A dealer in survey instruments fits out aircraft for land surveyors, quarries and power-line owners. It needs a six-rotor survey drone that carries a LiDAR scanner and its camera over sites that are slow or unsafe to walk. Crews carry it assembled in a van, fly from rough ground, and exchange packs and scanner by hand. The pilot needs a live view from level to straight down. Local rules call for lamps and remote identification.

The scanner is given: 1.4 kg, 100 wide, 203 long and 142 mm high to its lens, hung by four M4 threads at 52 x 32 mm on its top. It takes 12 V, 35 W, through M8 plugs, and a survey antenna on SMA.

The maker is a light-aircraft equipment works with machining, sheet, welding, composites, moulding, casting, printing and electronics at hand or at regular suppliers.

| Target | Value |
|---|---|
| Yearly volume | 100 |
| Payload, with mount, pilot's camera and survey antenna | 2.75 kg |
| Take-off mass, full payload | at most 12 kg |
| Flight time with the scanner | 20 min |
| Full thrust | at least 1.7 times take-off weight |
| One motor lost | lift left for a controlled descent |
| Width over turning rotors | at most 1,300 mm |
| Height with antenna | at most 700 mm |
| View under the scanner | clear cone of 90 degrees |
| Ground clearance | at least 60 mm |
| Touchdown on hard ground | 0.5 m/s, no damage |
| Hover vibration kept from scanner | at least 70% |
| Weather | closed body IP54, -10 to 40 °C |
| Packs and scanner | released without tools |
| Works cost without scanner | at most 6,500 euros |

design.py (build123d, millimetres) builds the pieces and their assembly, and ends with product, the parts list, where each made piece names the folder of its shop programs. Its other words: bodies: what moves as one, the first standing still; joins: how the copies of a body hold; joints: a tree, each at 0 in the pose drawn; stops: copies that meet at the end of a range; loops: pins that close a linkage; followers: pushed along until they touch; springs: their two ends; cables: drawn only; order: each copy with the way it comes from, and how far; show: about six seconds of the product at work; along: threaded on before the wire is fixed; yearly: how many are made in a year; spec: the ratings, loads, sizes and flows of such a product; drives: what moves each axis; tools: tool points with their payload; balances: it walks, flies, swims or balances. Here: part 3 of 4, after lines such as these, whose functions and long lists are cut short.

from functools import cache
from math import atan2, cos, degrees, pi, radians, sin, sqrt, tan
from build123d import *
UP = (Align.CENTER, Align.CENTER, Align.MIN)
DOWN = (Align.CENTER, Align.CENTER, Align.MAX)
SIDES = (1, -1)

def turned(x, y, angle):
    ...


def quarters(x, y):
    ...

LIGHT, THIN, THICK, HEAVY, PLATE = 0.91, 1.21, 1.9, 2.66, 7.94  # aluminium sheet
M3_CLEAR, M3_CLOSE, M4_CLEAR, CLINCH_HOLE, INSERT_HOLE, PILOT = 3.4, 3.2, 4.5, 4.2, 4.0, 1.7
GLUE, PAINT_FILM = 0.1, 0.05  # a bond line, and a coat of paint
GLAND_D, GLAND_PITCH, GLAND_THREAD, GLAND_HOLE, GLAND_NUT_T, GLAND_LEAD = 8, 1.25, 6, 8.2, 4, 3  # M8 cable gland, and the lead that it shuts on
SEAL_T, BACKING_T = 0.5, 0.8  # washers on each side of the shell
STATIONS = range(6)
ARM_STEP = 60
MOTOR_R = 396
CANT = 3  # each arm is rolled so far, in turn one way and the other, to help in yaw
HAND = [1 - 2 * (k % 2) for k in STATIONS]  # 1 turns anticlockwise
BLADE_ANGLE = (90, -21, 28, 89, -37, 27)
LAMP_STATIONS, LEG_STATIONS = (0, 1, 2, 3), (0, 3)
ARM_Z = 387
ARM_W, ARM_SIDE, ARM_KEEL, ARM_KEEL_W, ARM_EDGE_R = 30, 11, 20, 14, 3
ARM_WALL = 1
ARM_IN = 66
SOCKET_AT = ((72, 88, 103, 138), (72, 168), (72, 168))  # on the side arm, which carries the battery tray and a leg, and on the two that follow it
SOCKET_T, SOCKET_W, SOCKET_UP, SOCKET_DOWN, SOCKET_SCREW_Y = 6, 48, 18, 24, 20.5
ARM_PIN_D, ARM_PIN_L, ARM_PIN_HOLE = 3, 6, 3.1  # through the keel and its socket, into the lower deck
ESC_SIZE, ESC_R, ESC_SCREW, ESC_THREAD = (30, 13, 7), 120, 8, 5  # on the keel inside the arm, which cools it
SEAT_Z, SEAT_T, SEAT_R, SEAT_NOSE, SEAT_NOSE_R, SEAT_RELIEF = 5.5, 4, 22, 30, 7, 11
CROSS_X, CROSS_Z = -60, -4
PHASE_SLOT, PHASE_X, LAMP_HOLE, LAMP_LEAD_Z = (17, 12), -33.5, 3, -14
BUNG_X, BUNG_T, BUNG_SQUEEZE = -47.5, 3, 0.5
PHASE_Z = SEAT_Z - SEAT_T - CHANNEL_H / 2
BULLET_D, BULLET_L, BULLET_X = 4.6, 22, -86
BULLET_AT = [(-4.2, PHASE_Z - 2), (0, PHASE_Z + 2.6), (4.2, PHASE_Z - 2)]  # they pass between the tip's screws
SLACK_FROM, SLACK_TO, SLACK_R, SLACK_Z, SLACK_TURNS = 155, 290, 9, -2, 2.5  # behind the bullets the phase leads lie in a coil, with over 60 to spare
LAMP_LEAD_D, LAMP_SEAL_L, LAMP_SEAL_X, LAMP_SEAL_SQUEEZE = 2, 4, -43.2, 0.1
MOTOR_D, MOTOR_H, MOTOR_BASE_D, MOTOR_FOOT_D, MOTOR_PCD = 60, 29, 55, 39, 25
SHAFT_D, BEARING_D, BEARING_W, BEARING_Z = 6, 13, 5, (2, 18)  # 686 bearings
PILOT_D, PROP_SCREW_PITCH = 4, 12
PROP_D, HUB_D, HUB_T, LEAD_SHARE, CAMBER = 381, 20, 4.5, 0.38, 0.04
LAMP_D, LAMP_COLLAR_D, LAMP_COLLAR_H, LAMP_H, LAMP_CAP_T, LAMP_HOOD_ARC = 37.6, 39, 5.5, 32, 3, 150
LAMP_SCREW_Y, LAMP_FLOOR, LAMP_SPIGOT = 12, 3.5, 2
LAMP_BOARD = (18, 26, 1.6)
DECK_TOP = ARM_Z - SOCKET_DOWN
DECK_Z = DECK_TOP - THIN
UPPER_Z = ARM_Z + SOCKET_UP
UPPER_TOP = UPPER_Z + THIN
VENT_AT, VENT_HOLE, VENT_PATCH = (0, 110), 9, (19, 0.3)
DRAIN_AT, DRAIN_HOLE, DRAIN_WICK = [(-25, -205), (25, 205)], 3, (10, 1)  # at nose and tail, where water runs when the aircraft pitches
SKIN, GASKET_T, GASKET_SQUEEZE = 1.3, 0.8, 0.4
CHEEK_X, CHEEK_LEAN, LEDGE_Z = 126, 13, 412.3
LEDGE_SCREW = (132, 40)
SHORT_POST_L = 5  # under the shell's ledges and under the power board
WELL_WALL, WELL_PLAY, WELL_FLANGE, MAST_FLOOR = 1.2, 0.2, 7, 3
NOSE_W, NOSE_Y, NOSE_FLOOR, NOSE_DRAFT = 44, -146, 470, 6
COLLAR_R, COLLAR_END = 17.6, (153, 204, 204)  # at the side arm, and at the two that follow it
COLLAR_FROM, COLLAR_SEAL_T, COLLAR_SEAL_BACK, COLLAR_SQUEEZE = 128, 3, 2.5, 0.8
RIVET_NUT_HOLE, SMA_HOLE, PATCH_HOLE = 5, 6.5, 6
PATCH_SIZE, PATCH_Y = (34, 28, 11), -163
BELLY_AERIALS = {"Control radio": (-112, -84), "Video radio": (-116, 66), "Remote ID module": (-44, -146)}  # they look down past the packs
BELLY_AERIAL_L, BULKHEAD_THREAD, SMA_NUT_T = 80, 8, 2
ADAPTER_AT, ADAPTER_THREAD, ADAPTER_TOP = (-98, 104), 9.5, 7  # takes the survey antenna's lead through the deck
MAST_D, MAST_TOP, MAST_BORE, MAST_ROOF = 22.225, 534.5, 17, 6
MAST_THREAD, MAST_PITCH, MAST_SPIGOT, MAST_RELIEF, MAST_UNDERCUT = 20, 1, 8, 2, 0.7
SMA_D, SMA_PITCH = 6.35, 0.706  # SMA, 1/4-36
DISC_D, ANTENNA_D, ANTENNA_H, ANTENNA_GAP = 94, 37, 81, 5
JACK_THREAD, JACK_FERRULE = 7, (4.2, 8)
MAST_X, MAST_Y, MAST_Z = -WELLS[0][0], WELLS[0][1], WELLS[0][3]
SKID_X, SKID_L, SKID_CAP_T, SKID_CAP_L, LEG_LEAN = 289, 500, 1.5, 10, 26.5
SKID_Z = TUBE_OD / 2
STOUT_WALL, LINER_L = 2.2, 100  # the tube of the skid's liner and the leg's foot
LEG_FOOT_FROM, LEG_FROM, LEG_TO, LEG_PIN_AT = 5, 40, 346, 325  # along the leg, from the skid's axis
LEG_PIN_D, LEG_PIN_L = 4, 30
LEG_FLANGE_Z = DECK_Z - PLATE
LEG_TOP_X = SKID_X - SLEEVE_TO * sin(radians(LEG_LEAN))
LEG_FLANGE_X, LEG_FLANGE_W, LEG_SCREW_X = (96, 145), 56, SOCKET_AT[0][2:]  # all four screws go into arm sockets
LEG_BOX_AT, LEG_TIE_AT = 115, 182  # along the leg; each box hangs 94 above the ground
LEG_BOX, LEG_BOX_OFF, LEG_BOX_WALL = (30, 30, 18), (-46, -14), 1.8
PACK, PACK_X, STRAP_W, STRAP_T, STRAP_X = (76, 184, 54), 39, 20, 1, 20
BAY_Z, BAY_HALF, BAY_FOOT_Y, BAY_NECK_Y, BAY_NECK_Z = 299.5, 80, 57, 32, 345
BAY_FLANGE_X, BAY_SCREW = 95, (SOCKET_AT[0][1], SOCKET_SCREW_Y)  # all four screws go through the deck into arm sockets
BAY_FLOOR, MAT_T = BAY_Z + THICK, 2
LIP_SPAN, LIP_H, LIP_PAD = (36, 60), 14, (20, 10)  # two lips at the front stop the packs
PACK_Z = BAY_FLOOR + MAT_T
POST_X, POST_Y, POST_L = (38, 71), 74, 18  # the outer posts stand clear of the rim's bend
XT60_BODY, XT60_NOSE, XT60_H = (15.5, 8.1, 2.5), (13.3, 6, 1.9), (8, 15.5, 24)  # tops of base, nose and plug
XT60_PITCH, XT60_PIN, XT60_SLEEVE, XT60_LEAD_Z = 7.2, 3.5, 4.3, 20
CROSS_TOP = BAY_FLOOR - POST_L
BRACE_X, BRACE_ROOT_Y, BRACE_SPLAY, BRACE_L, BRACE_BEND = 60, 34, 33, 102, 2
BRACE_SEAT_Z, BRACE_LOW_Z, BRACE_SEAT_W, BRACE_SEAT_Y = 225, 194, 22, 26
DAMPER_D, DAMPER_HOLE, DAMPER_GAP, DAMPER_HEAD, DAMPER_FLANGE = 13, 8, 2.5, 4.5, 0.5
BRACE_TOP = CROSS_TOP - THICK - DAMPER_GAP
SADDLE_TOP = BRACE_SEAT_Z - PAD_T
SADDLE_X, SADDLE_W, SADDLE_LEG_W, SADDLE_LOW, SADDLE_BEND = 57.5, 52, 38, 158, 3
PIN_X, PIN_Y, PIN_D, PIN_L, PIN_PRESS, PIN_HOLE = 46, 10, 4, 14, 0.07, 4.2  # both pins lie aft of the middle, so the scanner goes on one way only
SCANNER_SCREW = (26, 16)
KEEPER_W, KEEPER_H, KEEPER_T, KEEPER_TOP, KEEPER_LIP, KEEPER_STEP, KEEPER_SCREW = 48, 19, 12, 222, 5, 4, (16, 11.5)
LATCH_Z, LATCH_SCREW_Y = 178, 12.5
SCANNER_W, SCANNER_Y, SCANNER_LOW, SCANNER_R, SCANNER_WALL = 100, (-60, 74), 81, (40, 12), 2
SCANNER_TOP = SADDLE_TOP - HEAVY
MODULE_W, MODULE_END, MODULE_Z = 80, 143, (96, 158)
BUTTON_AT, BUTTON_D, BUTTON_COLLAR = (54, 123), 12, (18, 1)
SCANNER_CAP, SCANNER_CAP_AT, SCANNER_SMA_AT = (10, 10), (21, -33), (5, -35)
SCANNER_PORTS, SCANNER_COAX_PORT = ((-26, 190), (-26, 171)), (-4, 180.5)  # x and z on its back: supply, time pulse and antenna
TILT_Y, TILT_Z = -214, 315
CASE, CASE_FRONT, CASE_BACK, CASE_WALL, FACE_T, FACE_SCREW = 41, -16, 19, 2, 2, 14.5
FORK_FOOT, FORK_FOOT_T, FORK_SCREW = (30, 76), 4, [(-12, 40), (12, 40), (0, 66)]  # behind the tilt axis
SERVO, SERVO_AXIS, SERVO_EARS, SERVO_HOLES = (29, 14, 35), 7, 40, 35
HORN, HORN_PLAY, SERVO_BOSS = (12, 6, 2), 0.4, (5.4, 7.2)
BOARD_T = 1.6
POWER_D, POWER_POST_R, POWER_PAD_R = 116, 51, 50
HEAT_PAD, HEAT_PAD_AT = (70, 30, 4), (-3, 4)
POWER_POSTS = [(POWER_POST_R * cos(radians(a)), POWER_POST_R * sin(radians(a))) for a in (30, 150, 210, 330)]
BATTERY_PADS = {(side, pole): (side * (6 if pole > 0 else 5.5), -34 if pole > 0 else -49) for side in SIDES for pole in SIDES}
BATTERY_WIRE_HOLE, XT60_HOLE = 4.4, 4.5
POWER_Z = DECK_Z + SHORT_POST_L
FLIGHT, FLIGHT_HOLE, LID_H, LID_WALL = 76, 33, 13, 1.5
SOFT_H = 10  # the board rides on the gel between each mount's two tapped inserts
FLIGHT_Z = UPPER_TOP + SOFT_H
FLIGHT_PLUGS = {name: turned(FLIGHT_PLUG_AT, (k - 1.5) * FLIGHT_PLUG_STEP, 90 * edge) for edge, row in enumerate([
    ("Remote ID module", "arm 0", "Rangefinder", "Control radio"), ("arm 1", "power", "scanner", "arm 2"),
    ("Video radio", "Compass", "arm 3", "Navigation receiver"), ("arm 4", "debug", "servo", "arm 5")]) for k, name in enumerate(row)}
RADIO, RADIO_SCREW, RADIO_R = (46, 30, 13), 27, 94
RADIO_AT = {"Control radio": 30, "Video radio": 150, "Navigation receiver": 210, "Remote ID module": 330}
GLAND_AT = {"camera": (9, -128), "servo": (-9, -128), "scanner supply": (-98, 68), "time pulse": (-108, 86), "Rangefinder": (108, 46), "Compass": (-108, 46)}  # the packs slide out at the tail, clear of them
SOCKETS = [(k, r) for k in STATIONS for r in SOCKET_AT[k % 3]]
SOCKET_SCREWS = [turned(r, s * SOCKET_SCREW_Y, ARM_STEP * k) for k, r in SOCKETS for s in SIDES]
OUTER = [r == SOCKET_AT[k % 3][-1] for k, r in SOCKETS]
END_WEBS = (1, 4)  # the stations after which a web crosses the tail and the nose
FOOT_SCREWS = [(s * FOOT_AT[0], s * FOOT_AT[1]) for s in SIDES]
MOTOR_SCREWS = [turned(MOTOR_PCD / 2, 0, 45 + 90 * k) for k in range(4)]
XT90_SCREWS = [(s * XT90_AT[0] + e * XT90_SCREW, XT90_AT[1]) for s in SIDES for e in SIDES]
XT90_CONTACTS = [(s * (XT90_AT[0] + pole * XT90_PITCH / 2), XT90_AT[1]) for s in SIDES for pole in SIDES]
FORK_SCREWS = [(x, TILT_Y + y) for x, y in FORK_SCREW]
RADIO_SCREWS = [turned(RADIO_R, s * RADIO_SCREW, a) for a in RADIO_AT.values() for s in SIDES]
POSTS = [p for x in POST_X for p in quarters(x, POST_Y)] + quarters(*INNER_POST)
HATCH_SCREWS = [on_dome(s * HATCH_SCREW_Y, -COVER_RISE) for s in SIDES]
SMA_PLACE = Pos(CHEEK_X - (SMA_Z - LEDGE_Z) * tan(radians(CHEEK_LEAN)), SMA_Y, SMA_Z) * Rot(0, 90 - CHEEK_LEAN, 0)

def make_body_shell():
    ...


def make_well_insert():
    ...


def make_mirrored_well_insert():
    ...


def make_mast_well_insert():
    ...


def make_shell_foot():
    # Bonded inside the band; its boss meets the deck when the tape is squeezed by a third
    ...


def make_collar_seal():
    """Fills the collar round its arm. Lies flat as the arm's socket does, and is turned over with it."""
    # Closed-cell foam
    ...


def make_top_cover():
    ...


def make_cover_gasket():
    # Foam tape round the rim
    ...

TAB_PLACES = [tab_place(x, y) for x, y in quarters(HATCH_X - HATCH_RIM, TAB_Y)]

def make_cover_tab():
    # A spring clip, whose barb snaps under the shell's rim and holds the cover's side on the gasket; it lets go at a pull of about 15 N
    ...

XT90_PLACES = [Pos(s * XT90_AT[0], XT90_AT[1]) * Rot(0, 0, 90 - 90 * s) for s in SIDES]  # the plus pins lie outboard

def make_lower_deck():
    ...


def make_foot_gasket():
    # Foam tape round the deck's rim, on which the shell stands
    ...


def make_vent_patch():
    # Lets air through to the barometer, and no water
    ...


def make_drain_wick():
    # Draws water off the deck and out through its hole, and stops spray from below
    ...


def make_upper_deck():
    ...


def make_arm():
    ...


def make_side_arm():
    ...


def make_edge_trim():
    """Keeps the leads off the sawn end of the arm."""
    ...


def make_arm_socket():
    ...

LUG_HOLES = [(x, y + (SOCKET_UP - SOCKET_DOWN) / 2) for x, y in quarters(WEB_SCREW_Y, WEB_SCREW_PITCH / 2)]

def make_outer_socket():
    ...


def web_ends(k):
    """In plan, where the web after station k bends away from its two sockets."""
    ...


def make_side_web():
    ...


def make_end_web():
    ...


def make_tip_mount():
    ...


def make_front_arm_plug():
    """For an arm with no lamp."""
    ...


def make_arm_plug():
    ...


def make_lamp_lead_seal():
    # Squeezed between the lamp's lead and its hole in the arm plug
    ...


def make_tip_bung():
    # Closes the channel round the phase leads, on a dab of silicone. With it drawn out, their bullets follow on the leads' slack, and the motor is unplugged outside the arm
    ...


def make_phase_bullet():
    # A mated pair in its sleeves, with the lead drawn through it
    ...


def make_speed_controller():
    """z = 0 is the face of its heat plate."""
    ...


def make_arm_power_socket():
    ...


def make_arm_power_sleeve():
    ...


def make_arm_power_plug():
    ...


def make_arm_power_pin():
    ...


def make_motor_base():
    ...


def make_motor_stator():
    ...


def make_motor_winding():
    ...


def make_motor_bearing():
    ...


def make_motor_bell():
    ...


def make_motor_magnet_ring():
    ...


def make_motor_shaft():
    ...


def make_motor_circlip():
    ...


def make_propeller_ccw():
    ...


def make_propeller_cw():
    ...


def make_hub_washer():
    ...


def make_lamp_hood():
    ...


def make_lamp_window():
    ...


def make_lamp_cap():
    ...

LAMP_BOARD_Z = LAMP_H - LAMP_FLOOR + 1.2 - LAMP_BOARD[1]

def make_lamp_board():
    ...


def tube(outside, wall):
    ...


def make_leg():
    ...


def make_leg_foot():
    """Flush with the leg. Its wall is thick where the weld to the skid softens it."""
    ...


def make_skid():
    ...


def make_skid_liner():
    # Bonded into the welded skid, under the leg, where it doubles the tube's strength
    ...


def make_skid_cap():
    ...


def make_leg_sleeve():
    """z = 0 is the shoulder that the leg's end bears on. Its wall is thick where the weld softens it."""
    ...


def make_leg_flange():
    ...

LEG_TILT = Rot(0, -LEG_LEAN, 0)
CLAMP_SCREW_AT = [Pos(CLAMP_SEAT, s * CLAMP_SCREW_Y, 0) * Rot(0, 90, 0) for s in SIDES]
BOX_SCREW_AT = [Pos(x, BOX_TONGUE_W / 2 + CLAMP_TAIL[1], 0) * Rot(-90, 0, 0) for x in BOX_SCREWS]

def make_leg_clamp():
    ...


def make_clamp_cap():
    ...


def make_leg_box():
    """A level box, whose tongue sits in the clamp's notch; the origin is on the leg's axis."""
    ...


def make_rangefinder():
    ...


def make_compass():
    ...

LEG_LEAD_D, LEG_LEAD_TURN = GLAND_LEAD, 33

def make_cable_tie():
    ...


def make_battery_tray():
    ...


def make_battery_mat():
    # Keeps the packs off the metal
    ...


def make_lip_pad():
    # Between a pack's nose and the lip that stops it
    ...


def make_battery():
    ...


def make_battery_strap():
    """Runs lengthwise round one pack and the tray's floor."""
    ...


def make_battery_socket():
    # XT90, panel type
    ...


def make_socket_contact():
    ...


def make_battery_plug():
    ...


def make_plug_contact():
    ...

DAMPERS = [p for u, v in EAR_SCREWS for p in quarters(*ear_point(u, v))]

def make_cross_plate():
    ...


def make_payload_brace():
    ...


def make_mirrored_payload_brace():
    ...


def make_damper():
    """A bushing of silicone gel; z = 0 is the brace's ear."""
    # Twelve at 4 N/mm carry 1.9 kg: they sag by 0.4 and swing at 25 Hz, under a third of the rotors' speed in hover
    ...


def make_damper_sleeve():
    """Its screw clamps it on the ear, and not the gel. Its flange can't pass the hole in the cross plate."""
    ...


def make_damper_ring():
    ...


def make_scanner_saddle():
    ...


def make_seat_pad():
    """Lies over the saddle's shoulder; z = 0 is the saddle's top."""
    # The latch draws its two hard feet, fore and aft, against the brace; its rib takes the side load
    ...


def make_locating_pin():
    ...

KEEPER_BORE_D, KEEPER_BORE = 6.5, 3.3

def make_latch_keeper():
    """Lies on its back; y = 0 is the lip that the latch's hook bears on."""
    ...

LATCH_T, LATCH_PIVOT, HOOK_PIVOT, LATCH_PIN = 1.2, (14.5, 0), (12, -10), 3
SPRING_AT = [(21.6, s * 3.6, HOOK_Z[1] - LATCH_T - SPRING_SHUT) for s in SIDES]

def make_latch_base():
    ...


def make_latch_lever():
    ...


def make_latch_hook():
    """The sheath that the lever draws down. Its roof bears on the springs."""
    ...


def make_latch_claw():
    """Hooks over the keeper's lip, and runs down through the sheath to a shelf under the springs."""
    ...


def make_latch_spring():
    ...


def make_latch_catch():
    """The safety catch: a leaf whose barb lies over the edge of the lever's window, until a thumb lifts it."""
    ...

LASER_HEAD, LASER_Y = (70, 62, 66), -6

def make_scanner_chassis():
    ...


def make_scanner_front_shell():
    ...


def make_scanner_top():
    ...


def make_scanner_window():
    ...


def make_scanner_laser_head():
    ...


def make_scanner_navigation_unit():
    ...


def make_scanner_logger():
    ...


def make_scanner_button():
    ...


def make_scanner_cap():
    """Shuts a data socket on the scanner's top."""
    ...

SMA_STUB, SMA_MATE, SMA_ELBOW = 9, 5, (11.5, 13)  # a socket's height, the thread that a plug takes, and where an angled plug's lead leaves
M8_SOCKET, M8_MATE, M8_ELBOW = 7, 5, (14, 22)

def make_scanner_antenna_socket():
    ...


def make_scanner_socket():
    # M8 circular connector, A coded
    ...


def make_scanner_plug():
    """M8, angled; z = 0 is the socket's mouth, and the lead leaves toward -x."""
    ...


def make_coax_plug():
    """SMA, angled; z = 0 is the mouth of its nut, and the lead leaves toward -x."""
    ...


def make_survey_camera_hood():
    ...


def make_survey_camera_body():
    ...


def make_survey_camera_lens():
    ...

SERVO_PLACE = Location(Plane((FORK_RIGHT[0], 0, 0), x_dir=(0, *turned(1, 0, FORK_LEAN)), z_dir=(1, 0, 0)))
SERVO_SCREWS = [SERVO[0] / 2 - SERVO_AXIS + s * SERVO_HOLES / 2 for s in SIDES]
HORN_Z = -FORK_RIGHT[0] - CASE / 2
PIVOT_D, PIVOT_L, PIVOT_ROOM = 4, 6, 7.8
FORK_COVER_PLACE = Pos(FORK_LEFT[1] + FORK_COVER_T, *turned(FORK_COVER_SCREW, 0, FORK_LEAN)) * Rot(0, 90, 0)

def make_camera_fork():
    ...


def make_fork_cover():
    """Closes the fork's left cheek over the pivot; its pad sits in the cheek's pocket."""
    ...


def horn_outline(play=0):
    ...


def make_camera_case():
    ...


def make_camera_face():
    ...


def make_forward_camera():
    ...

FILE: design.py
def make_tilt_servo():
    """z = 0 is the face of its ears that lies on the fork."""
    with BuildPart() as servo:
        with Locations((SERVO[0] / 2 - SERVO_AXIS, 0, 4)):
            Box(*SERVO, align=DOWN)
        fillet(servo.edges(), 1)
        with BuildSketch():
            with Locations((SERVO[0] / 2 - SERVO_AXIS, 0)):
                RectangleRounded(SERVO_EARS, SERVO[1] - 2, 1.5)
            with Locations(*[(x, 0) for x in SERVO_SCREWS]):
                Circle(1.2, mode=Mode.SUBTRACT)
        extrude(amount=-2.5)
        Cylinder(5.5, 7, align=UP)
        with Locations((0, 0, 7)):
            Hole(2.45, 4)
    return servo.part


def make_tilt_servo_horn():
    with BuildPart() as horn:
        extrude(Plane.XY.offset(HORN_Z - 0.5) * horn_outline(), amount=HORN[2] + 0.5, dir=(0, 0, 1))
        with Locations((0, 0, 3.05)):
            Cylinder(2.4, 5.5, align=UP)
    return horn.part


def make_pivot_screw():
    with BuildPart() as screw:
        Cylinder(3.5, 3, align=UP)
        Cylinder(PIVOT_D / 2, PIVOT_L, align=DOWN)
        Cylinder(1.5, PIVOT_L + 4, align=DOWN)
        extrude(hex_socket(2, 3), amount=2, dir=(0, 0, -1), mode=Mode.SUBTRACT)
    return screw.part


# ---------------------------------------------------------------- Antennas

def make_mast():
    length, r, root = MAST_TOP - MAST_Z, MAST_THREAD / 2, MAST_THREAD / 2 - MAST_UNDERCUT
    with BuildPart() as mast:
        with BuildSketch(Plane.XZ):
            Polygon((MAST_BORE / 2, -MAST_SPIGOT), (root, -MAST_SPIGOT), (r, MAST_UNDERCUT - MAST_SPIGOT), (r, -MAST_RELIEF), (root, -MAST_RELIEF), (root, 0), (MAST_D / 2, 0), (MAST_D / 2, length),
                    (SMA_D / 2, length), (SMA_D / 2, length - MAST_ROOF), (MAST_BORE / 2, length - MAST_ROOF), align=None)
        revolve(axis=Axis.Z)
    return mast.part


def make_mast_nut():
    with BuildPart() as nut:
        with BuildSketch():
            RegularPolygon(12, 6, major_radius=False)
            Circle(MAST_THREAD / 2, mode=Mode.SUBTRACT)
        extrude(amount=-4)
    return nut.part


def make_ground_disc():
    with BuildPart() as disc:
        extrude(tube(DISC_D, (DISC_D - SMA_HOLE) / 2), amount=THIN)
    return disc.part


def make_antenna_jack():
    """An SMA jack that goes in from the front, ready crimped on its lead; its hexagon clamps the disc."""
    # The lead's other end has an MMCX plug, 4 across, which is passed down through the tapped hole first
    with BuildPart() as jack:
        with BuildSketch():
            RegularPolygon(5, 6, major_radius=False)
        extrude(amount=ANTENNA_GAP)
        Cylinder(SMA_D / 2, ANTENNA_GAP + 6, align=UP)
        Cylinder(SMA_D / 2, JACK_THREAD, align=DOWN)
        Cylinder(JACK_FERRULE[0] / 2, JACK_THREAD + JACK_FERRULE[1], align=DOWN)
    return jack.part


def make_deck_adapter():
    """MMCX above the deck, SMA below it; z = 0 is the deck's top."""
    with BuildPart() as adapter:
        extrude(hex_socket(9, 0), amount=2, dir=(0, 0, 1))
        Cylinder(2, ADAPTER_TOP, align=UP)
        Cylinder(SMA_D / 2, ADAPTER_THREAD, align=DOWN)
    return adapter.part


def make_survey_antenna():
    r = ANTENNA_D / 2
    with BuildPart() as antenna:
        with BuildSketch(Plane.XZ):
            with BuildLine():
                Polyline((0, ANTENNA_H), (0, 7), (SMA_D / 2, 7), (SMA_D / 2, 0), (r - 1, 0), (r, 1), (r - 1.2, 44))
                Spline((r - 1.2, 44), (r - 3.5, 64), (r - 8.5, 76.5), (0, ANTENNA_H), tangents=((-0.03, 1), (-1, 0)))
            make_face()
        revolve(axis=Axis.Z)
    return antenna.part


def make_patch_antenna():
    with BuildPart() as patch:
        with BuildSketch():
            RectangleRounded(*PATCH_SIZE[:2], 5)
        extrude(amount=PATCH_SIZE[2])
        fillet(patch.faces().sort_by(Axis.Z)[-1].edges(), 2.5)
    return patch.part


def make_side_aerial():
    """A gilt SMA bulkhead socket with its stub; z = 0 is the cheek."""
    with BuildPart() as aerial:
        with BuildSketch(Plane.XY.offset(5)):
            RegularPolygon(4.3, 6, major_radius=False)
        extrude(amount=8)
        with BuildSketch():
            RegularPolygon(5, 6, major_radius=False)
        extrude(amount=2.5)
        with Locations((0, 0, -BULKHEAD_THREAD)):
            Cylinder(SMA_D / 2, 26, align=UP)
        with Locations((0, 0, 15)):
            Cylinder(4.5, 10, align=UP)
        fillet(aerial.edges().sort_by(Axis.Z)[-1], 2)
    return aerial.part


def make_belly_aerial():
    """A dipole in a rubber sheath, on an SMA bulkhead; z = 0 is the deck's underside."""
    with BuildPart() as aerial:
        extrude(hex_socket(10, 0), amount=4, dir=(0, 0, 1))
        Cone(4, 3, BELLY_AERIAL_L, align=UP)
        fillet(aerial.edges().sort_by(Axis.Z)[-1], 2)
        Cylinder(SMA_D / 2, BULKHEAD_THREAD, align=DOWN)
    return aerial.part


def make_aerial_nut():
    with BuildPart() as nut:
        with BuildSketch():
            RegularPolygon(4.5, 6, major_radius=False)
            Circle(SMA_D / 2, mode=Mode.SUBTRACT)
        extrude(amount=-SMA_NUT_T)
    return nut.part


# ---------------------------------------------------------------- Boards and avionics

def make_power_board():
    with BuildPart() as board:
        with BuildSketch():
            Circle(POWER_D / 2)
            with Locations(*POWER_POSTS):
                Circle(M3_CLOSE / 2, mode=Mode.SUBTRACT)
            with Locations(*BATTERY_PADS.values()):
                Circle(BATTERY_WIRE_HOLE / 2, mode=Mode.SUBTRACT)
            with PolarLocations(POWER_PAD_R, len(STATIONS)), GridLocations(1, XT60_PITCH, 1, 2):
                Circle(XT60_HOLE / 2, mode=Mode.SUBTRACT)
        extrude(amount=BOARD_T)
    return board.part


def make_heat_pad():
    """Takes the converters' heat into the lower deck."""
    with BuildPart() as pad:
        Box(*HEAT_PAD, align=UP)
    return pad.part


def make_flight_board():
    with BuildPart() as board:
        with BuildSketch():
            RectangleRounded(FLIGHT, FLIGHT, 4)
            with Locations(*quarters(FLIGHT_HOLE, FLIGHT_HOLE)):
                Circle(M3_CLOSE / 2, mode=Mode.SUBTRACT)
        extrude(amount=BOARD_T)
    return board.part


LID, LID_EAR_T = 57, 3.3


def make_flight_lid():
    with BuildPart() as lid:
        with BuildSketch():
            with PolarLocations(FLIGHT_HOLE * sqrt(2) - 5, 4, 45):
                SlotOverall(18, 8)
        extrude(amount=LID_EAR_T)
        with BuildSketch():
            RectangleRounded(LID, LID, 5)
        extrude(amount=LID_H)
        fillet(lid.faces().sort_by(Axis.Z)[-1].edges(), 2)
        with BuildSketch():
            RectangleRounded(LID - 2 * LID_WALL, LID - 2 * LID_WALL, 3.5)
        extrude(amount=LID_H - LID_WALL, mode=Mode.SUBTRACT)
        with Locations(*quarters(FLIGHT_HOLE, FLIGHT_HOLE)):
            Cylinder(M3_CLEAR / 2, 10, mode=Mode.SUBTRACT)
        with GridLocations(6, 1, 5, 1):
            Box(2, 24, 2 * LID_H, mode=Mode.SUBTRACT)  # air for the barometer
    return lid.part


def make_soft_mount():
    with BuildPart() as mount:
        Cylinder(4, SOFT_H, align=UP)
        with Locations(Location(), Pos(0, 0, SOFT_H) * Rot(180, 0, 0)):
            Cylinder(1.5, 3.8, align=UP, mode=Mode.SUBTRACT)  # M3
    return mount.part


def make_radio_module():
    with BuildPart() as module:
        Box(RADIO[1], RADIO[0], RADIO[2], align=UP)
        fillet(module.edges().filter_by(Axis.Z), 3)
        fillet(module.faces().sort_by(Axis.Z)[-1].edges(), 1.5)
        with BuildSketch():
            SlotOverall(2 * RADIO_SCREW + 9, 9, rotation=90)
            with GridLocations(1, 2 * RADIO_SCREW, 1, 2):
                Circle(M3_CLEAR / 2, mode=Mode.SUBTRACT)
        extrude(amount=2)
    return module.part


# ---------------------------------------------------------------- Standard parts

def hex_socket(across, z):
    with BuildSketch(Plane.XY.offset(z)) as socket:
        RegularPolygon(across / 2, 6, major_radius=False)
    return socket.sketch


def shank(d, length):
    with BuildPart() as rod:
        Cylinder(d / 2, length, align=DOWN)
        chamfer(rod.edges().sort_by(Axis.Z)[0], 0.12 * d)
    return rod.part


def make_button_screw(d, length):
    r, h = 0.95 * d, 0.55 * d  # ISO 7380
    with BuildPart() as screw:
        with BuildSketch(Plane.XZ):
            with BuildLine():
                Polyline((0.4 * r, h), (0, h), (0, 0), (r, 0), (r, 0.15 * h))
                RadiusArc((r, 0.15 * h), (0.4 * r, h), -1.1 * r)
            make_face()
        revolve(axis=Axis.Z)
        add(shank(d, length))
        extrude(hex_socket(0.64 * d, h), amount=0.6 * h, dir=(0, 0, -1), mode=Mode.SUBTRACT)
    return screw.part


def make_cap_screw(d, length):
    with BuildPart() as screw:
        Cylinder({3: 2.75, 4: 3.5}[d], d, align=UP)  # ISO 4762
        chamfer(screw.edges().sort_by(Axis.Z)[-1], 0.1 * d)
        add(shank(d, length))
        extrude(hex_socket({3: 2.5, 4: 3}[d], d), amount=0.55 * d, dir=(0, 0, -1), mode=Mode.SUBTRACT)
    return screw.part


def make_countersunk_screw(d, length):
    with BuildPart() as screw:
        Cone(d / 2, 1.12 * d, 0.62 * d, align=DOWN)  # ISO 10642
        add(shank(d, length))
        extrude(hex_socket(2, 0), amount=1.3, dir=(0, 0, -1), mode=Mode.SUBTRACT)
    return screw.part


def make_tapping_screw(d, length):
    with BuildPart() as screw:
        Cylinder(0.95 * d, 0.83 * d, align=UP)
        fillet(screw.edges().sort_by(Axis.Z)[-1], 0.35 * d)
        Cylinder(d / 2, length - 0.8 * d, align=DOWN)
        with Locations((0, 0, -length)):
            Cone(0.2, d / 2, 0.8 * d, align=UP)
        with Locations((0, 0, 0.83 * d)), PolarLocations(0, 2, 0, 180):
            Box(d, 0.25 * d, 0.8 * d, mode=Mode.SUBTRACT)
    return screw.part


def make_dowel(d, length):
    with BuildPart() as pin:
        Cylinder(d / 2, length, align=UP)  # ISO 2338
        chamfer(pin.edges().filter_by(GeomType.CIRCLE), 0.1 * d)
    return pin.part


def make_spring_pin(d, length):
    with BuildPart() as pin:
        Cylinder(d / 2, length)  # ISO 8752
        chamfer(pin.edges().filter_by(GeomType.CIRCLE), 0.1 * d)
        Cylinder(0.3 * d, length, mode=Mode.SUBTRACT)
        with Locations((0, d / 2)):
            Box(0.12 * d, d, length, mode=Mode.SUBTRACT)
    return pin.part


def make_clinch_nut():
    with BuildPart() as nut:
        Cylinder(3.15, 1.5, align=UP)
        Cylinder(CLINCH_HOLE / 2, 0.9, align=DOWN)
        Cylinder(1.5, 6, mode=Mode.SUBTRACT)
    return nut.part


def make_standoff(length):
    with BuildPart() as standoff:
        extrude(tube(CLINCH_HOLE, 0.6), amount=length)
    return standoff.part


def make_insert(length):
    with BuildPart() as insert:
        extrude(tube(INSERT_HOLE, 0.5), amount=-length)
    return insert.part


def make_rivet_nut():
    with BuildPart() as nut:
        Cylinder(4, GASKET_T, align=DOWN)  # its head stops the cover
        Cylinder(RIVET_NUT_HOLE / 2, 9, align=DOWN)
        Hole(1.5)
        Hole(1.85, 5.3)
    return nut.part


def make_washer(outside, thickness):
    with BuildPart() as washer:
        extrude(tube(outside, (outside - M3_CLOSE) / 2), amount=thickness)
    return washer.part


def make_cable_gland():
    """Drawn shut on its lead, which is threaded before its plug is crimped on; z = 0 is the deck's underside."""
    with BuildPart() as gland:
        Cylinder(GLAND_D / 2, GLAND_THREAD, align=DOWN)
        extrude(hex_socket(11, 0), amount=2.5, dir=(0, 0, 1))
        Cylinder(5, 12, align=UP)
        fillet(gland.edges().sort_by(Axis.Z)[-1], 2.5)
        extrude(hex_socket(11, 4), amount=5, dir=(0, 0, 1))  # the cap nut
        Hole(GLAND_LEAD / 2)
    return gland.part


def make_gland_nut():
    with BuildPart() as nut:
        extrude(hex_socket(11, 0), amount=GLAND_NUT_T, dir=(0, 0, -1))
        Hole(GLAND_D / 2)
    return nut.part


# ---------------------------------------------------------------- Places

FLIP = Rot(180, 0, 0)

ARM_AT = [Rot(0, 0, ARM_STEP * k) * Pos(0, 0, ARM_Z) * Rot(HAND[k] * CANT, 0, 0) for k in STATIONS]
ACROSS_ARM = [Location(Plane.YZ) * Rot(0, 90 - 90 * hand, 0) for hand in HAND]
SOCKET_PLACES = [Rot(0, 0, ARM_STEP * k) * Pos(r, 0, ARM_Z) * ACROSS_ARM[k] for k, r in SOCKETS]
COLLAR_SEAL_AT = [Rot(0, 0, ARM_STEP * k) * Pos(COLLAR_END[k % 3] - COLLAR_SEAL_BACK, 0, ARM_Z) * ACROSS_ARM[k] for k in STATIONS]
WEB_ENDS = [web_ends(k) for k in STATIONS]
WEB_AT = [Location(Plane((a + b) / 2 + Vector(0, 0, (DECK_TOP + UPPER_Z) / 2), x_dir=(a - b) if k % 3 == 2 else (b - a), z_dir=(b - a).rotate(Axis.Z, 90))) for k, (a, b) in enumerate(WEB_ENDS)]
WEB_SCREW_AT = [Rot(0, 0, ARM_STEP * k) * Pos(SOCKET_AT[k % 3][-1] - SOCKET_T / 2 - LIGHT, y, ARM_Z + z) * Rot(0, -90, 0) for k in STATIONS for y, z in LUG_HOLES]
ESC_AT = [at * Pos(ESC_R, 0, ARM_WALL - ARM_KEEL) for at in ARM_AT]
XT60_AT = [Rot(0, 0, ARM_STEP * k) * Pos(POWER_PAD_R, 0, POWER_Z + BOARD_T) * Rot(0, 0, 90) for k in STATIONS]
TIP_AT = [at * Pos(MOTOR_R, 0, 0) for at in ARM_AT]
MOTOR_AT = [at * Pos(0, 0, SEAT_Z) for at in TIP_AT]
ROTOR_AT = [MOTOR_AT[k] * Rot(0, 0, BLADE_ANGLE[k] - ARM_STEP * k) for k in STATIONS]
HUB_AT = [at * Pos(0, 0, MOTOR_H) for at in ROTOR_AT]
LAMP_AT = [TIP_AT[k] * Pos(0, 0, SEAT_Z - SEAT_T - LAMP_H) for k in LAMP_STATIONS]
SIDE_AT = [Rot(0, 0, 0), Rot(0, 0, 180)]  # left, right
LEG_AT = [side * Pos(SKID_X, 0, SKID_Z) * LEG_TILT for side in SIDE_AT]
SKID_AT = [at * Rot(90, 0, 0) for at in LEG_AT]
LEG_BOX_PLACES = [at * Pos(0, 0, LEG_BOX_AT) * Rot(0, LEG_LEAN, 0) for at in LEG_AT]
CLAMP_AT = [at * Pos(0, 0, LEG_BOX_AT) for at in LEG_AT]
LEG_SENSOR_AT = [at * Pos(LEG_BOX_OFF[0], 0, LEG_BOX_OFF[1] + LEG_BOX[2] / 2 - LEG_BOX_WALL) for at in LEG_BOX_PLACES]
KEEPER_AT = [side * Pos(BRACE_X + THICK, 0, KEEPER_TOP) * Location(Plane.YZ) for side in SIDE_AT]
LATCH_AT = [side * Pos(SADDLE_X, 0, LATCH_Z) for side in SIDE_AT]
TILT_AT = Pos(0, TILT_Y, TILT_Z)
FACE_AT = TILT_AT * Pos(0, CASE_FRONT + FACE_T, 0) * Rot(90, 0, 0)
SCANNER_AT = Pos(0, 0, SCANNER_TOP)
PORT_AT = [Pos(x, SCANNER_Y[1], z) * Rot(-90, 0, 0) for x, z in (*SCANNER_PORTS, SCANNER_COAX_PORT)]
SCANNER_PLUG_AT = [at * Pos(0, 0, M8_SOCKET) for at in PORT_AT[:2]]
COAX_PLUG_AT = [PORT_AT[2] * Pos(0, 0, SMA_STUB - SMA_MATE), Pos(*ADAPTER_AT, DECK_TOP - ADAPTER_THREAD + SMA_MATE) * FLIP]
RADIO_PLACES = {name: Rot(0, 0, a) * Pos(RADIO_R, 0, UPPER_TOP) for name, a in RADIO_AT.items()}
UNDER_LEG = [turned(r, s * SOCKET_SCREW_Y, ARM_STEP * k) for k in LEG_STATIONS for r in LEG_SCREW_X for s in SIDES]
UNDER_TRAY = [turned(BAY_SCREW[0], s * BAY_SCREW[1], ARM_STEP * k) for k in LEG_STATIONS for s in SIDES]
UNDER_DECK = [p for p in SOCKET_SCREWS if p not in UNDER_LEG + UNDER_TRAY]
SEAL_PLACES = [*(at * Pos(0, 0, PAINT_FILM) for at in HATCH_SCREWS), *(Pos(x, y, LEDGE_Z) for x, y in quarters(*LEDGE_SCREW))]
OUTWARD = Rot(0, 90, 0)

if __name__ == "__main__":
    arm, side_arm, arm_socket, outer_socket, side_web, end_web = make_arm(), make_side_arm(), make_arm_socket(), make_outer_socket(), make_side_web(), make_end_web()
    tip_mount, arm_plug, front_arm_plug, lamp_lead_seal, speed_controller = make_tip_mount(), make_arm_plug(), make_front_arm_plug(), make_lamp_lead_seal(), make_speed_controller()
    motor_base, motor_stator, motor_winding, motor_bearing = make_motor_base(), make_motor_stator(), make_motor_winding(), make_motor_bearing()
    motor_bell, magnet_ring, motor_shaft, motor_circlip = make_motor_bell(), make_motor_magnet_ring(), make_motor_shaft(), make_motor_circlip()
    propeller_ccw, propeller_cw, hub_washer = make_propeller_ccw(), make_propeller_cw(), make_hub_washer()
    lamp_hood, lamp_window, lamp_cap, lamp_board = make_lamp_hood(), make_lamp_window(), make_lamp_cap(), make_lamp_board()
    skid, skid_liner, skid_cap, leg_foot, leg_sleeve, leg_flange = make_skid(), make_skid_liner(), make_skid_cap(), make_leg_foot(), make_leg_sleeve(), make_leg_flange()
    leg, leg_clamp, clamp_cap, leg_box, cable_tie = make_leg(), make_leg_clamp(), make_clamp_cap(), make_leg_box(), make_cable_tie()
    battery, strap, battery_socket, battery_plug = make_battery(), make_battery_strap(), make_battery_socket(), make_battery_plug()
    socket_contact, plug_contact, lip_pad = make_socket_contact(), make_plug_contact(), make_lip_pad()
    cross_plate, damper, seat_pad, locating_pin = make_cross_plate(), make_damper(), make_seat_pad(), make_locating_pin()
    keeper, latch_base, latch_lever, latch_hook, latch_catch = make_latch_keeper(), make_latch_base(), make_latch_lever(), make_latch_hook(), make_latch_catch()
    latch_claw, latch_spring = make_latch_claw(), make_latch_spring()
    radio, soft_mount, damper_sleeve, damper_ring = make_radio_module(), make_soft_mount(), make_damper_sleeve(), make_damper_ring()
    clinch_nut, rivet_nut, gland, gland_nut, drain_wick = make_clinch_nut(), make_rivet_nut(), make_cable_gland(), make_gland_nut(), make_drain_wick()
    m3x4, m3x5, m3x6, m3x8, m3x12, m3x14, m4x8 = (make_button_screw(*size) for size in ((3, 4), (3, 5), (3, 6), (3, 8), (3, 12), (3, 14), (4, 8)))
    m3x10_cap, m3x12_cap, m3x14_cap = (make_cap_screw(3, length) for length in (10, 12, 14))
    m3x35, arm_pin, leg_pin = make_countersunk_screw(3, 35), make_dowel(ARM_PIN_D, ARM_PIN_L), make_spring_pin(LEG_PIN_D, LEG_PIN_L)
    tapping_short, tapping_long = make_tapping_screw(2.2, 9.5), make_tapping_screw(2.2, 13)
    post, short_post = make_standoff(POST_L), make_standoff(SHORT_POST_L)
    cover_tab, well_insert, shell_foot, foot_insert = make_cover_tab(), make_well_insert(), make_shell_foot(), make_insert(6)
    collar_seal, edge_trim, tip_bung, phase_bullet = make_collar_seal(), make_edge_trim(), make_tip_bung(), make_phase_bullet()
    arm_power_socket, arm_power_sleeve, arm_power_plug, arm_power_pin = make_arm_power_socket(), make_arm_power_sleeve(), make_arm_power_plug(), make_arm_power_pin()
    scanner_cap, scanner_socket, antenna_socket, scanner_plug, coax_plug = make_scanner_cap(), make_scanner_socket(), make_scanner_antenna_socket(), make_scanner_plug(), make_coax_plug()
    belly_aerial, aerial_nut = make_belly_aerial(), make_aerial_nut()
    sealing_washer, backing_washer = make_washer(7, SEAL_T), make_washer(9, BACKING_T)

    assembly = Compound(children=[
        Pos(0, 0, DECK_Z) * make_lower_deck(),  # Lower deck-1
        Pos(0, 0, UPPER_Z) * make_upper_deck(),  # Upper deck-1
        Location() * make_body_shell(),  # Body shell-1
        *[side * well_insert for side in SIDE_AT],  # Well insert
        SIDE_AT[1] * make_mirrored_well_insert(),  # Mirrored well insert-1
        Location() * make_mast_well_insert(),  # Mast well insert-1
        *[side * shell_foot for side in SIDE_AT],  # Shell foot
        *[Pos(x, y, DECK_TOP) * FLIP * foot_insert for x, y in FOOT_SCREWS],  # Foot insert
        *[Pos(x, y, DECK_Z) * FLIP * m3x6 for x, y in FOOT_SCREWS],  # Foot screw, nylon patch
        Pos(0, 0, DECK_TOP) * make_foot_gasket(),  # Foot gasket-1
        *[at * collar_seal for at in COLLAR_SEAL_AT],  # Collar seal
        Pos(*VENT_AT, DECK_TOP) * make_vent_patch(),  # Vent patch-1
        *[Pos(x, y, DECK_TOP) * drain_wick for x, y in DRAIN_AT],  # Drain wick
        Location() * make_top_cover(),  # Top cover-1
        Location() * make_cover_gasket(),  # Cover gasket-1
        *[at * Pos(0, 0, -SKIN) * rivet_nut for at in HATCH_SCREWS],  # Cover nut
        *[at * cover_tab for at in TAB_PLACES],  # Cover tab
        *[at * sealing_washer for at in SEAL_PLACES],  # Sealing washer
        *[at * Pos(0, 0, SEAL_T) * m3x12 for at in SEAL_PLACES[:2]],  # Cover screw, nylon patch
        *[Pos(x, y, UPPER_Z) * short_post for x, y in quarters(*LEDGE_SCREW)],  # Shell post
        *[Pos(x, y, UPPER_Z + SHORT_POST_L) * backing_washer for x, y in quarters(*LEDGE_SCREW)],  # Backing washer
        *[at * Pos(0, 0, SEAL_T) * m3x6 for at in SEAL_PLACES[2:]],  # Shell screw, nylon patch
        *[Pos(x, y, DECK_TOP) * clinch_nut for x, y in FORK_SCREWS],  # Deck nut
        *[Pos(x, y, DECK_Z) * FLIP * gland for x, y in GLAND_AT.values()],  # Cable gland
        *[Pos(x, y, DECK_TOP) * FLIP * gland_nut for x, y in GLAND_AT.values()],  # Gland nut
        *[at * arm_socket for at, outer in zip(SOCKET_PLACES, OUTER) if not outer],  # Arm socket
        *[at * outer_socket for at, outer in zip(SOCKET_PLACES, OUTER) if outer],  # Outer socket
        *[WEB_AT[k] * side_web for k in STATIONS if k not in END_WEBS],  # Side web
        *[WEB_AT[k] * end_web for k in END_WEBS],  # End web
        *[at * m3x6 for at in WEB_SCREW_AT],  # Web screw, thread lock
        *[Pos(x, y, UPPER_TOP) * m3x6 for x, y in SOCKET_SCREWS],  # Upper deck screw, thread lock
        *[Pos(x, y, DECK_Z) * FLIP * m3x6 for x, y in UNDER_DECK],  # Lower deck screw, thread lock
        *[ARM_AT[k] * Pos(ARM_IN, 0, 0) * arm for k in STATIONS if k not in LEG_STATIONS],  # Arm
        *[ARM_AT[k] * Pos(ARM_IN, 0, 0) * side_arm for k in LEG_STATIONS],  # Side arm
        *[ARM_AT[k] * Pos(r, 0, ARM_WALL - ARM_KEEL - GLUE - ARM_PIN_L) * arm_pin for k, r in SOCKETS],  # Arm pin
        *[at * Pos(ARM_IN, 0, 0) * edge_trim for at in ARM_AT],  # Edge trim
        *[at * tip_mount for at in TIP_AT],  # Tip mount
        *[TIP_AT[k] * arm_plug for k in LAMP_STATIONS],  # Arm plug
        *[TIP_AT[k] * front_arm_plug for k in STATIONS if k not in LAMP_STATIONS],  # Front arm plug
        *[TIP_AT[k] * Pos(LAMP_SEAL_X, 0, LAMP_LEAD_Z) * OUTWARD * lamp_lead_seal for k in LAMP_STATIONS],  # Lamp lead seal
        *[at * Pos(BUNG_X, 0, PHASE_Z) * Location(Plane.YZ) * tip_bung for at in TIP_AT],  # Tip bung
        *[at * Pos(BULLET_X, y, z) * OUTWARD * phase_bullet for at in TIP_AT for y, z in BULLET_AT],  # Phase bullet
        *[at * speed_controller for at in ESC_AT],  # Speed controller
        *[at * Pos(s * ESC_SCREW, 0, -ARM_WALL) * FLIP * m3x5 for at in ESC_AT for s in SIDES],  # Controller screw, thread lock
        *[at * arm_power_socket for at in XT60_AT],  # Arm power socket
        *[at * Pos(s * XT60_PITCH / 2, 0) * arm_power_sleeve for at in XT60_AT for s in SIDES],  # Arm power sleeve
        *[at * arm_power_plug for at in XT60_AT],  # Arm power plug
        *[at * Pos(s * XT60_PITCH / 2, 0) * arm_power_pin for at in XT60_AT for s in SIDES],  # Arm power pin
        *[at * Pos(CROSS_X, s * ARM_W / 2, CROSS_Z) * Rot(-90 * s, 0, 0) * m3x8 for at in TIP_AT for s in SIDES],  # Tip screw, thread lock
        *[at * motor_base for at in MOTOR_AT],  # Motor base
        *[at * motor_stator for at in MOTOR_AT],  # Motor stator
        *[at * motor_winding for at in MOTOR_AT],  # Motor winding
        *[at * Pos(0, 0, z) * motor_bearing for at in MOTOR_AT for z in BEARING_Z],  # Motor bearing
        *[at * motor_bell for at in ROTOR_AT],  # Motor bell
        *[at * magnet_ring for at in ROTOR_AT],  # Motor magnet ring
        *[at * motor_shaft for at in ROTOR_AT],  # Motor shaft
        *[at * motor_circlip for at in ROTOR_AT],  # Motor circlip
        *[at * Pos(x, y, -SEAT_T) * FLIP * m3x8 for at in MOTOR_AT for x, y in MOTOR_SCREWS],  # Motor screw, thread lock
        *[HUB_AT[k] * propeller_ccw for k in STATIONS if HAND[k] > 0],  # Propeller CCW
        *[HUB_AT[k] * propeller_cw for k in STATIONS if HAND[k] < 0],  # Propeller CW
        *[at * Pos(0, 0, HUB_T) * hub_washer for at in HUB_AT],  # Hub washer
        *[at * Pos(s * PROP_SCREW_PITCH / 2, 0, HUB_T + THIN) * m3x10_cap for at in HUB_AT for s in SIDES],  # Hub screw, thread lock
        *[at * Pos(0, 0, LAMP_H) * lamp_hood for at in LAMP_AT],  # Lamp hood
        *[at * Pos(0, 0, LAMP_CAP_T) * lamp_window for at in LAMP_AT],  # Lamp window
        *[at * Pos(-LAMP_BOARD[2] / 2, 0, LAMP_BOARD_Z + LAMP_BOARD[1] / 2) * Location(Plane.YZ) * lamp_board for at in LAMP_AT],  # Lamp board
        *[at * lamp_cap for at in LAMP_AT],  # Lamp cap
        *[at * Pos(0, s * LAMP_SCREW_Y, 0) * FLIP * m3x35 for at in LAMP_AT for s in SIDES],  # Lamp screw, nylon patch
        *[side * Pos(LEG_TOP_X, 0, LEG_FLANGE_Z) * leg_flange for side in SIDE_AT],  # Leg flange
        *[at * Pos(0, 0, LEG_TO) * leg_sleeve for at in LEG_AT],  # Leg sleeve
        *[side * Pos(x, s * SOCKET_SCREW_Y, LEG_FLANGE_Z) * FLIP * m3x14_cap for side in SIDE_AT for x in LEG_SCREW_X for s in SIDES],  # Leg flange screw, thread lock
        *[at * leg for at in LEG_AT],  # Leg
        *[at * leg_foot for at in LEG_AT],  # Leg foot
        *[at * skid for at in SKID_AT],  # Skid
        *[at * Pos(0, 0, LINER_L / 2) * skid_liner for at in SKID_AT],  # Skid liner
        *[at * end * Pos(0, 0, SKID_L / 2) * skid_cap for at in SKID_AT for end in (Location(), FLIP)],  # Skid cap
        *[at * Pos(0, 0, LEG_PIN_AT) * Rot(90, 0, 0) * leg_pin for at in LEG_AT],  # Leg pin
        *[at * leg_clamp for at in CLAMP_AT],  # Leg clamp
        *[at * clamp_cap for at in CLAMP_AT],  # Clamp cap
        *[at * leg_box for at in LEG_BOX_PLACES],  # Leg box
        LEG_SENSOR_AT[0] * make_rangefinder(),  # Rangefinder-1
        LEG_SENSOR_AT[1] * make_compass(),  # Compass-1
        *[at * screw * tapping_long for at in CLAMP_AT for screw in CLAMP_SCREW_AT],  # Clamp screw
        *[at * screw * tapping_long for at in CLAMP_AT for screw in BOX_SCREW_AT],  # Box screw
        *[at * Pos(0, 0, LEG_TIE_AT) * Rot(0, 0, LEG_LEAD_TURN) * cable_tie for at in LEG_AT],  # Cable tie
        Pos(0, 0, BAY_Z) * make_battery_tray(),  # Battery tray-1
        *[Pos(x, y, DECK_Z - THICK) * FLIP * m3x8 for x, y in UNDER_TRAY],  # Tray screw, thread lock
        Pos(0, 0, BAY_FLOOR) * make_battery_mat(),  # Battery mat-1
        *[Pos(s * sum(LIP_SPAN) / 2, -PACK[1] / 2, BAY_FLOOR + LIP_H) * lip_pad for s in SIDES],  # Lip pad
        *[Pos(s * PACK_X, 0, PACK_Z) * battery for s in SIDES],  # Battery
        *[Pos(s * STRAP_X, 0, BAY_Z) * strap for s in SIDES],  # Battery strap
        *[Pos(0, 0, DECK_TOP) * at * battery_socket for at in XT90_PLACES],  # Battery socket
        *[Pos(0, 0, DECK_TOP) * at * battery_plug for at in XT90_PLACES],  # Battery plug
        *[Pos(x, y, DECK_TOP) * socket_contact for x, y in XT90_CONTACTS],  # Socket contact
        *[Pos(x, y, DECK_TOP) * plug_contact for x, y in XT90_CONTACTS],  # Plug contact
        *[Pos(x, y, DECK_Z) * FLIP * m3x6 for x, y in XT90_SCREWS],  # Socket screw, nylon patch
        *[Pos(x, y, BAY_FLOOR) * FLIP * post for x, y in POSTS],  # Payload post
        *[side * Pos(0, POST_Y, CROSS_TOP - THICK) * cross_plate for side in SIDE_AT],  # Cross plate
        *[Pos(x, y, CROSS_TOP - THICK) * FLIP * m3x8 for x, y in POSTS],  # Post screw, thread lock
        *[Pos(x, y, BRACE_TOP) * damper for x, y in DAMPERS],  # Payload damper
        *[Pos(x, y, BRACE_TOP) * damper_sleeve for x, y in DAMPERS],  # Damper sleeve
        *[Pos(x, y, BRACE_TOP) * damper_ring for x, y in DAMPERS],  # Damper ring
        *[Pos(x, y, CROSS_TOP + DAMPER_HEAD + DAMPER_FLANGE) * m3x14 for x, y in DAMPERS],  # Damper screw, thread lock
        *[Pos(x, y, BRACE_TOP - THICK) * FLIP * clinch_nut for x, y in DAMPERS],  # Ear nut
        Pos(BRACE_X, 0, BRACE_SEAT_Z) * make_payload_brace(),  # Payload brace-1
        SIDE_AT[1] * Pos(BRACE_X, 0, BRACE_SEAT_Z) * make_mirrored_payload_brace(),  # Mirrored payload brace-1
        *[at * keeper for at in KEEPER_AT],  # Latch keeper
        *[at * Pos(s * KEEPER_SCREW[0], -KEEPER_SCREW[1], KEEPER_T - KEEPER_BORE) * m3x12_cap for at in KEEPER_AT for s in SIDES],  # Keeper screw, thread lock
        *[at * Pos(s * KEEPER_SCREW[0], -KEEPER_SCREW[1], -THICK) * FLIP * clinch_nut for at in KEEPER_AT for s in SIDES],  # Keeper nut
        Pos(0, 0, SADDLE_TOP) * make_scanner_saddle(),  # Scanner saddle-1
        *[Pos(s * PIN_X, PIN_Y, SCANNER_TOP) * locating_pin for s in SIDES],  # Locating pin
        *[side * Pos(0, 0, SADDLE_TOP) * seat_pad for side in SIDE_AT],  # Seat pad
        *[Pos(x, y, SADDLE_TOP) * m4x8 for x, y in quarters(*SCANNER_SCREW)],  # Scanner screw, thread lock
        *[at * latch_base for at in LATCH_AT],  # Latch base
        *[at * latch_lever for at in LATCH_AT],  # Latch lever
        *[at * latch_hook for at in LATCH_AT],  # Latch hook
        *[at * latch_claw for at in LATCH_AT],  # Latch claw
        *[at * Pos(*seat) * latch_spring for at in LATCH_AT for seat in SPRING_AT],  # Latch spring
        *[at * latch_catch for at in LATCH_AT],  # Latch catch
        *[at * Pos(LATCH_T, s * LATCH_SCREW_Y, 0) * OUTWARD * m3x6 for at in LATCH_AT for s in SIDES],  # Latch screw, thread lock
        *[at * Pos(-HEAVY, s * LATCH_SCREW_Y, 0) * OUTWARD * FLIP * clinch_nut for at in LATCH_AT for s in SIDES],  # Latch nut
        SCANNER_AT * make_scanner_chassis(),  # Scanner chassis-1
        SCANNER_AT * make_scanner_front_shell(),  # Scanner front shell-1
        SCANNER_AT * make_scanner_top(),  # Scanner top-1
        Pos(0, LASER_Y, SCANNER_LOW) * make_scanner_window(),  # Scanner window-1
        Pos(0, LASER_Y, SCANNER_LOW + SCANNER_WALL) * make_scanner_laser_head(),  # Scanner laser head-1
        Pos(0, LASER_Y, SCANNER_LOW + SCANNER_WALL + LASER_HEAD[2]) * make_scanner_navigation_unit(),  # Scanner navigation unit-1
        Pos(0, SCANNER_Y[1] - SCANNER_WALL, SCANNER_LOW + 10) * make_scanner_logger(),  # Scanner logger-1
        Pos(SCANNER_W / 2 + BUTTON_COLLAR[1], *BUTTON_AT) * OUTWARD * make_scanner_button(),  # Scanner button-1
        *[SCANNER_AT * Pos(s * SCANNER_CAP_AT[0], SCANNER_CAP_AT[1]) * scanner_cap for s in SIDES],  # Scanner cap
        PORT_AT[2] * antenna_socket,  # Scanner antenna socket-1
        *[SCANNER_AT * Pos(s * SCANNER_SMA_AT[0], SCANNER_SMA_AT[1]) * antenna_socket for s in SIDES],  # Scanner spare socket
        *[at * scanner_socket for at in PORT_AT[:2]],  # Scanner socket
        *[at * scanner_plug for at in SCANNER_PLUG_AT],  # Scanner plug
        *[at * coax_plug for at in COAX_PLUG_AT],  # Coax plug
        Pos(0, SCANNER_Y[1], MODULE_Z[0]) * make_survey_camera_body(),  # Survey camera body-1
        Pos(0, SCANNER_Y[1], MODULE_Z[0]) * make_survey_camera_hood(),  # Survey camera hood-1
        Pos(0, (SCANNER_Y[1] + MODULE_END) / 2, MODULE_Z[0]) * make_survey_camera_lens(),  # Survey camera lens-1
        TILT_AT * make_camera_fork(),  # Camera fork-1
        TILT_AT * make_fork_cover(),  # Fork cover-1
        TILT_AT * FORK_COVER_PLACE * tapping_short,  # Fork cover screw-1
        *[Pos(x, y, DECK_Z - FORK_FOOT_T) * FLIP * m3x8 for x, y in FORK_SCREWS],  # Fork screw, nylon patch
        TILT_AT * make_camera_case(),  # Camera case-1
        FACE_AT * make_camera_face(),  # Camera face-1
        FACE_AT * make_forward_camera(),  # Forward camera-1
        *[FACE_AT * Pos(x, y, FACE_T) * tapping_short for x, y in quarters(FACE_SCREW, FACE_SCREW)],  # Face screw
        TILT_AT * Pos(CASE / 2, 0, 0) * OUTWARD * make_insert(4),  # Pivot insert-1
        TILT_AT * Pos(CASE / 2 + PIVOT_L, 0, 0) * OUTWARD * make_pivot_screw(),  # Pivot screw, thread lock-1
        TILT_AT * SERVO_PLACE * make_tilt_servo(),  # Tilt servo-1
        TILT_AT * SERVO_PLACE * make_tilt_servo_horn(),  # Tilt servo horn-1
        *[TILT_AT * SERVO_PLACE * Pos(x, 0, -2.5) * FLIP * tapping_short for x in SERVO_SCREWS],  # Servo screw
        Pos(MAST_X, MAST_Y, MAST_Z) * make_mast(),  # Mast-1
        Pos(MAST_X, MAST_Y, MAST_Z - MAST_FLOOR) * make_mast_nut(),  # Mast nut-1
        Pos(MAST_X, MAST_Y, MAST_TOP) * make_ground_disc(),  # Ground disc-1
        Pos(MAST_X, MAST_Y, MAST_TOP + THIN) * make_antenna_jack(),  # Antenna jack-1
        Pos(MAST_X, MAST_Y, MAST_TOP + THIN + ANTENNA_GAP) * make_survey_antenna(),  # Survey antenna-1
        Pos(0, PATCH_Y, NOSE_FLOOR + GLUE) * make_patch_antenna(),  # Patch antenna-1
        SMA_PLACE * make_side_aerial(),  # Side aerial-1
        SMA_PLACE * Pos(0, 0, -SKIN) * aerial_nut,  # Aerial nut-1
        *[Pos(x, y, DECK_Z) * FLIP * belly_aerial for x, y in BELLY_AERIALS.values()],  # Belly aerial

        Pos(*ADAPTER_AT, DECK_TOP) * make_deck_adapter(),  # Deck adapter-1
        *[at * aerial_nut for at in (*(Pos(x, y, DECK_TOP) * FLIP for x, y in BELLY_AERIALS.values()), Pos(*ADAPTER_AT, DECK_Z))],  # Bulkhead nut
        Pos(*HEAT_PAD_AT, DECK_TOP) * make_heat_pad(),  # Heat pad-1
        Pos(0, 0, POWER_Z) * make_power_board(),  # Power board-1
        *[Pos(x, y, DECK_Z) * short_post for x, y in POWER_POSTS],  # Board post
        *[Pos(x, y, POWER_Z + BOARD_T) * m3x6 for x, y in POWER_POSTS],  # Board screw, nylon patch
        Pos(0, 0, FLIGHT_Z) * make_flight_board(),  # Flight controller board-1
        Pos(0, 0, FLIGHT_Z + BOARD_T) * make_flight_lid(),  # Flight controller lid-1
        *[Pos(x, y, UPPER_TOP) * soft_mount for x, y in quarters(FLIGHT_HOLE, FLIGHT_HOLE)],  # Soft mount
        *[Pos(x, y, UPPER_Z) * FLIP * m3x4 for x, y in quarters(FLIGHT_HOLE, FLIGHT_HOLE)],  # Soft mount screw, nylon patch
        *[Pos(x, y, FLIGHT_Z + BOARD_T + LID_EAR_T) * m3x8 for x, y in quarters(FLIGHT_HOLE, FLIGHT_HOLE)],  # Lid screw, nylon patch
        RADIO_PLACES["Control radio"] * radio,  # Control radio-1
        RADIO_PLACES["Video radio"] * radio,  # Video radio-1
        RADIO_PLACES["Navigation receiver"] * radio,  # Navigation receiver-1
        RADIO_PLACES["Remote ID module"] * radio,  # Remote ID module-1
        *[Pos(x, y, UPPER_TOP + 2) * m3x6 for x, y in RADIO_SCREWS],  # Radio screw, nylon patch
        *[Pos(x, y, UPPER_Z) * FLIP * clinch_nut for x, y in RADIO_SCREWS],  # Radio nut
    ])


# ---------------------------------------------------------------- Product

def point(place, x=0, y=0, z=0):
    return [round(v, 3) for v in (place * Pos(x, y, z)).position]


def way(place, x, y, z):
    return [round(v, 6) for v in (place * Pos(x, y, z)).position - place.position]


def copies(name, count, group=0):
    """The names of count copies: the first lot, or a later one."""
    return [f"{name}-{group * count + n + 1}" for n in range(count)]


def made(folder, material, finish, **more):
    return {"folder": folder, "material": material, "finish": finish, **more}


def bought(name, material, finish, grams, **more):
    return {"bought": name, "material": material, "finish": finish, "grams": grams, **more}


def tapped(d, pitch, start, end, male=False):
    return {"male": male, "d": d, "pitch": pitch, "from": list(start), "to": list(end)}


def lead(d, finish, corners, radius=None, moving=None):
    """A cable along straight runs with round bends; moving names the body that carries its first point."""
    corners = [Vector(*p) for p in corners]
    runs = [b - a for a, b in zip(corners, corners[1:])]
    halves = [0, *(tan(radians(a.get_angle(b)) / 2) for a, b in zip(runs, runs[1:])), 0]
    through = [(corners[0], runs[0])]
    for k in range(1, len(runs)):
        r = min([radius or 4 * d] + [0.999 * runs[j].length / (halves[j] + halves[j + 1]) for j in (k - 1, k) if halves[k]])
        for side, run in ((-1, runs[k - 1]), (1, runs[k])):
            at = corners[k] + run.normalized() * side * r * halves[k]
            if (at - through[-1][0]).length > 1 and (at - corners[-1]).length > 1:
                through.append((at, run))
    through.append((corners[-1], runs[-1]))
    return {"d": d, "finish": finish, "through": [[moving if moving and k == 0 else "frame", [round(v, 2) for v in at], [round(v, 3) for v in run.normalized()]] for k, (at, run) in enumerate(through)]}


BLACK, RED = "black rubber", "red rubber"
PAD_Z, PLUG_Z = POWER_Z + BOARD_T, FLIGHT_Z + BOARD_T + 3
OVER_PLUGS = PAD_Z + XT60_H[2] + 3.5


def from_flight(plug, low, shift=0, out=52, high=433):
    """Up out of a plug of the flight controller, and down through the slot beside it."""
    x, y = FLIGHT_PLUGS[plug]
    if abs(x) > abs(y):
        a, b = (x, y + shift), (out * x / abs(x), y + shift)
    else:
        a, b = (x + shift, y), (x + shift, out * y / abs(y))
    return [(*a, PLUG_Z), (*a, high), (*b, high), (*b, low)]


def slack_coil(arm, n):
    """The corners of one of three phase leads that wind round each other, six corners to a turn."""
    count, corners = round(6 * SLACK_TURNS), []
    for j in range(count + 1):
        y, z = turned(SLACK_R / cos(radians(30)), 0, 120 * n - 90 + 60 * j)
        corners.append(point(arm, SLACK_FROM + (SLACK_TO - SLACK_FROM) * j / count, y, SLACK_Z + z))
    return corners
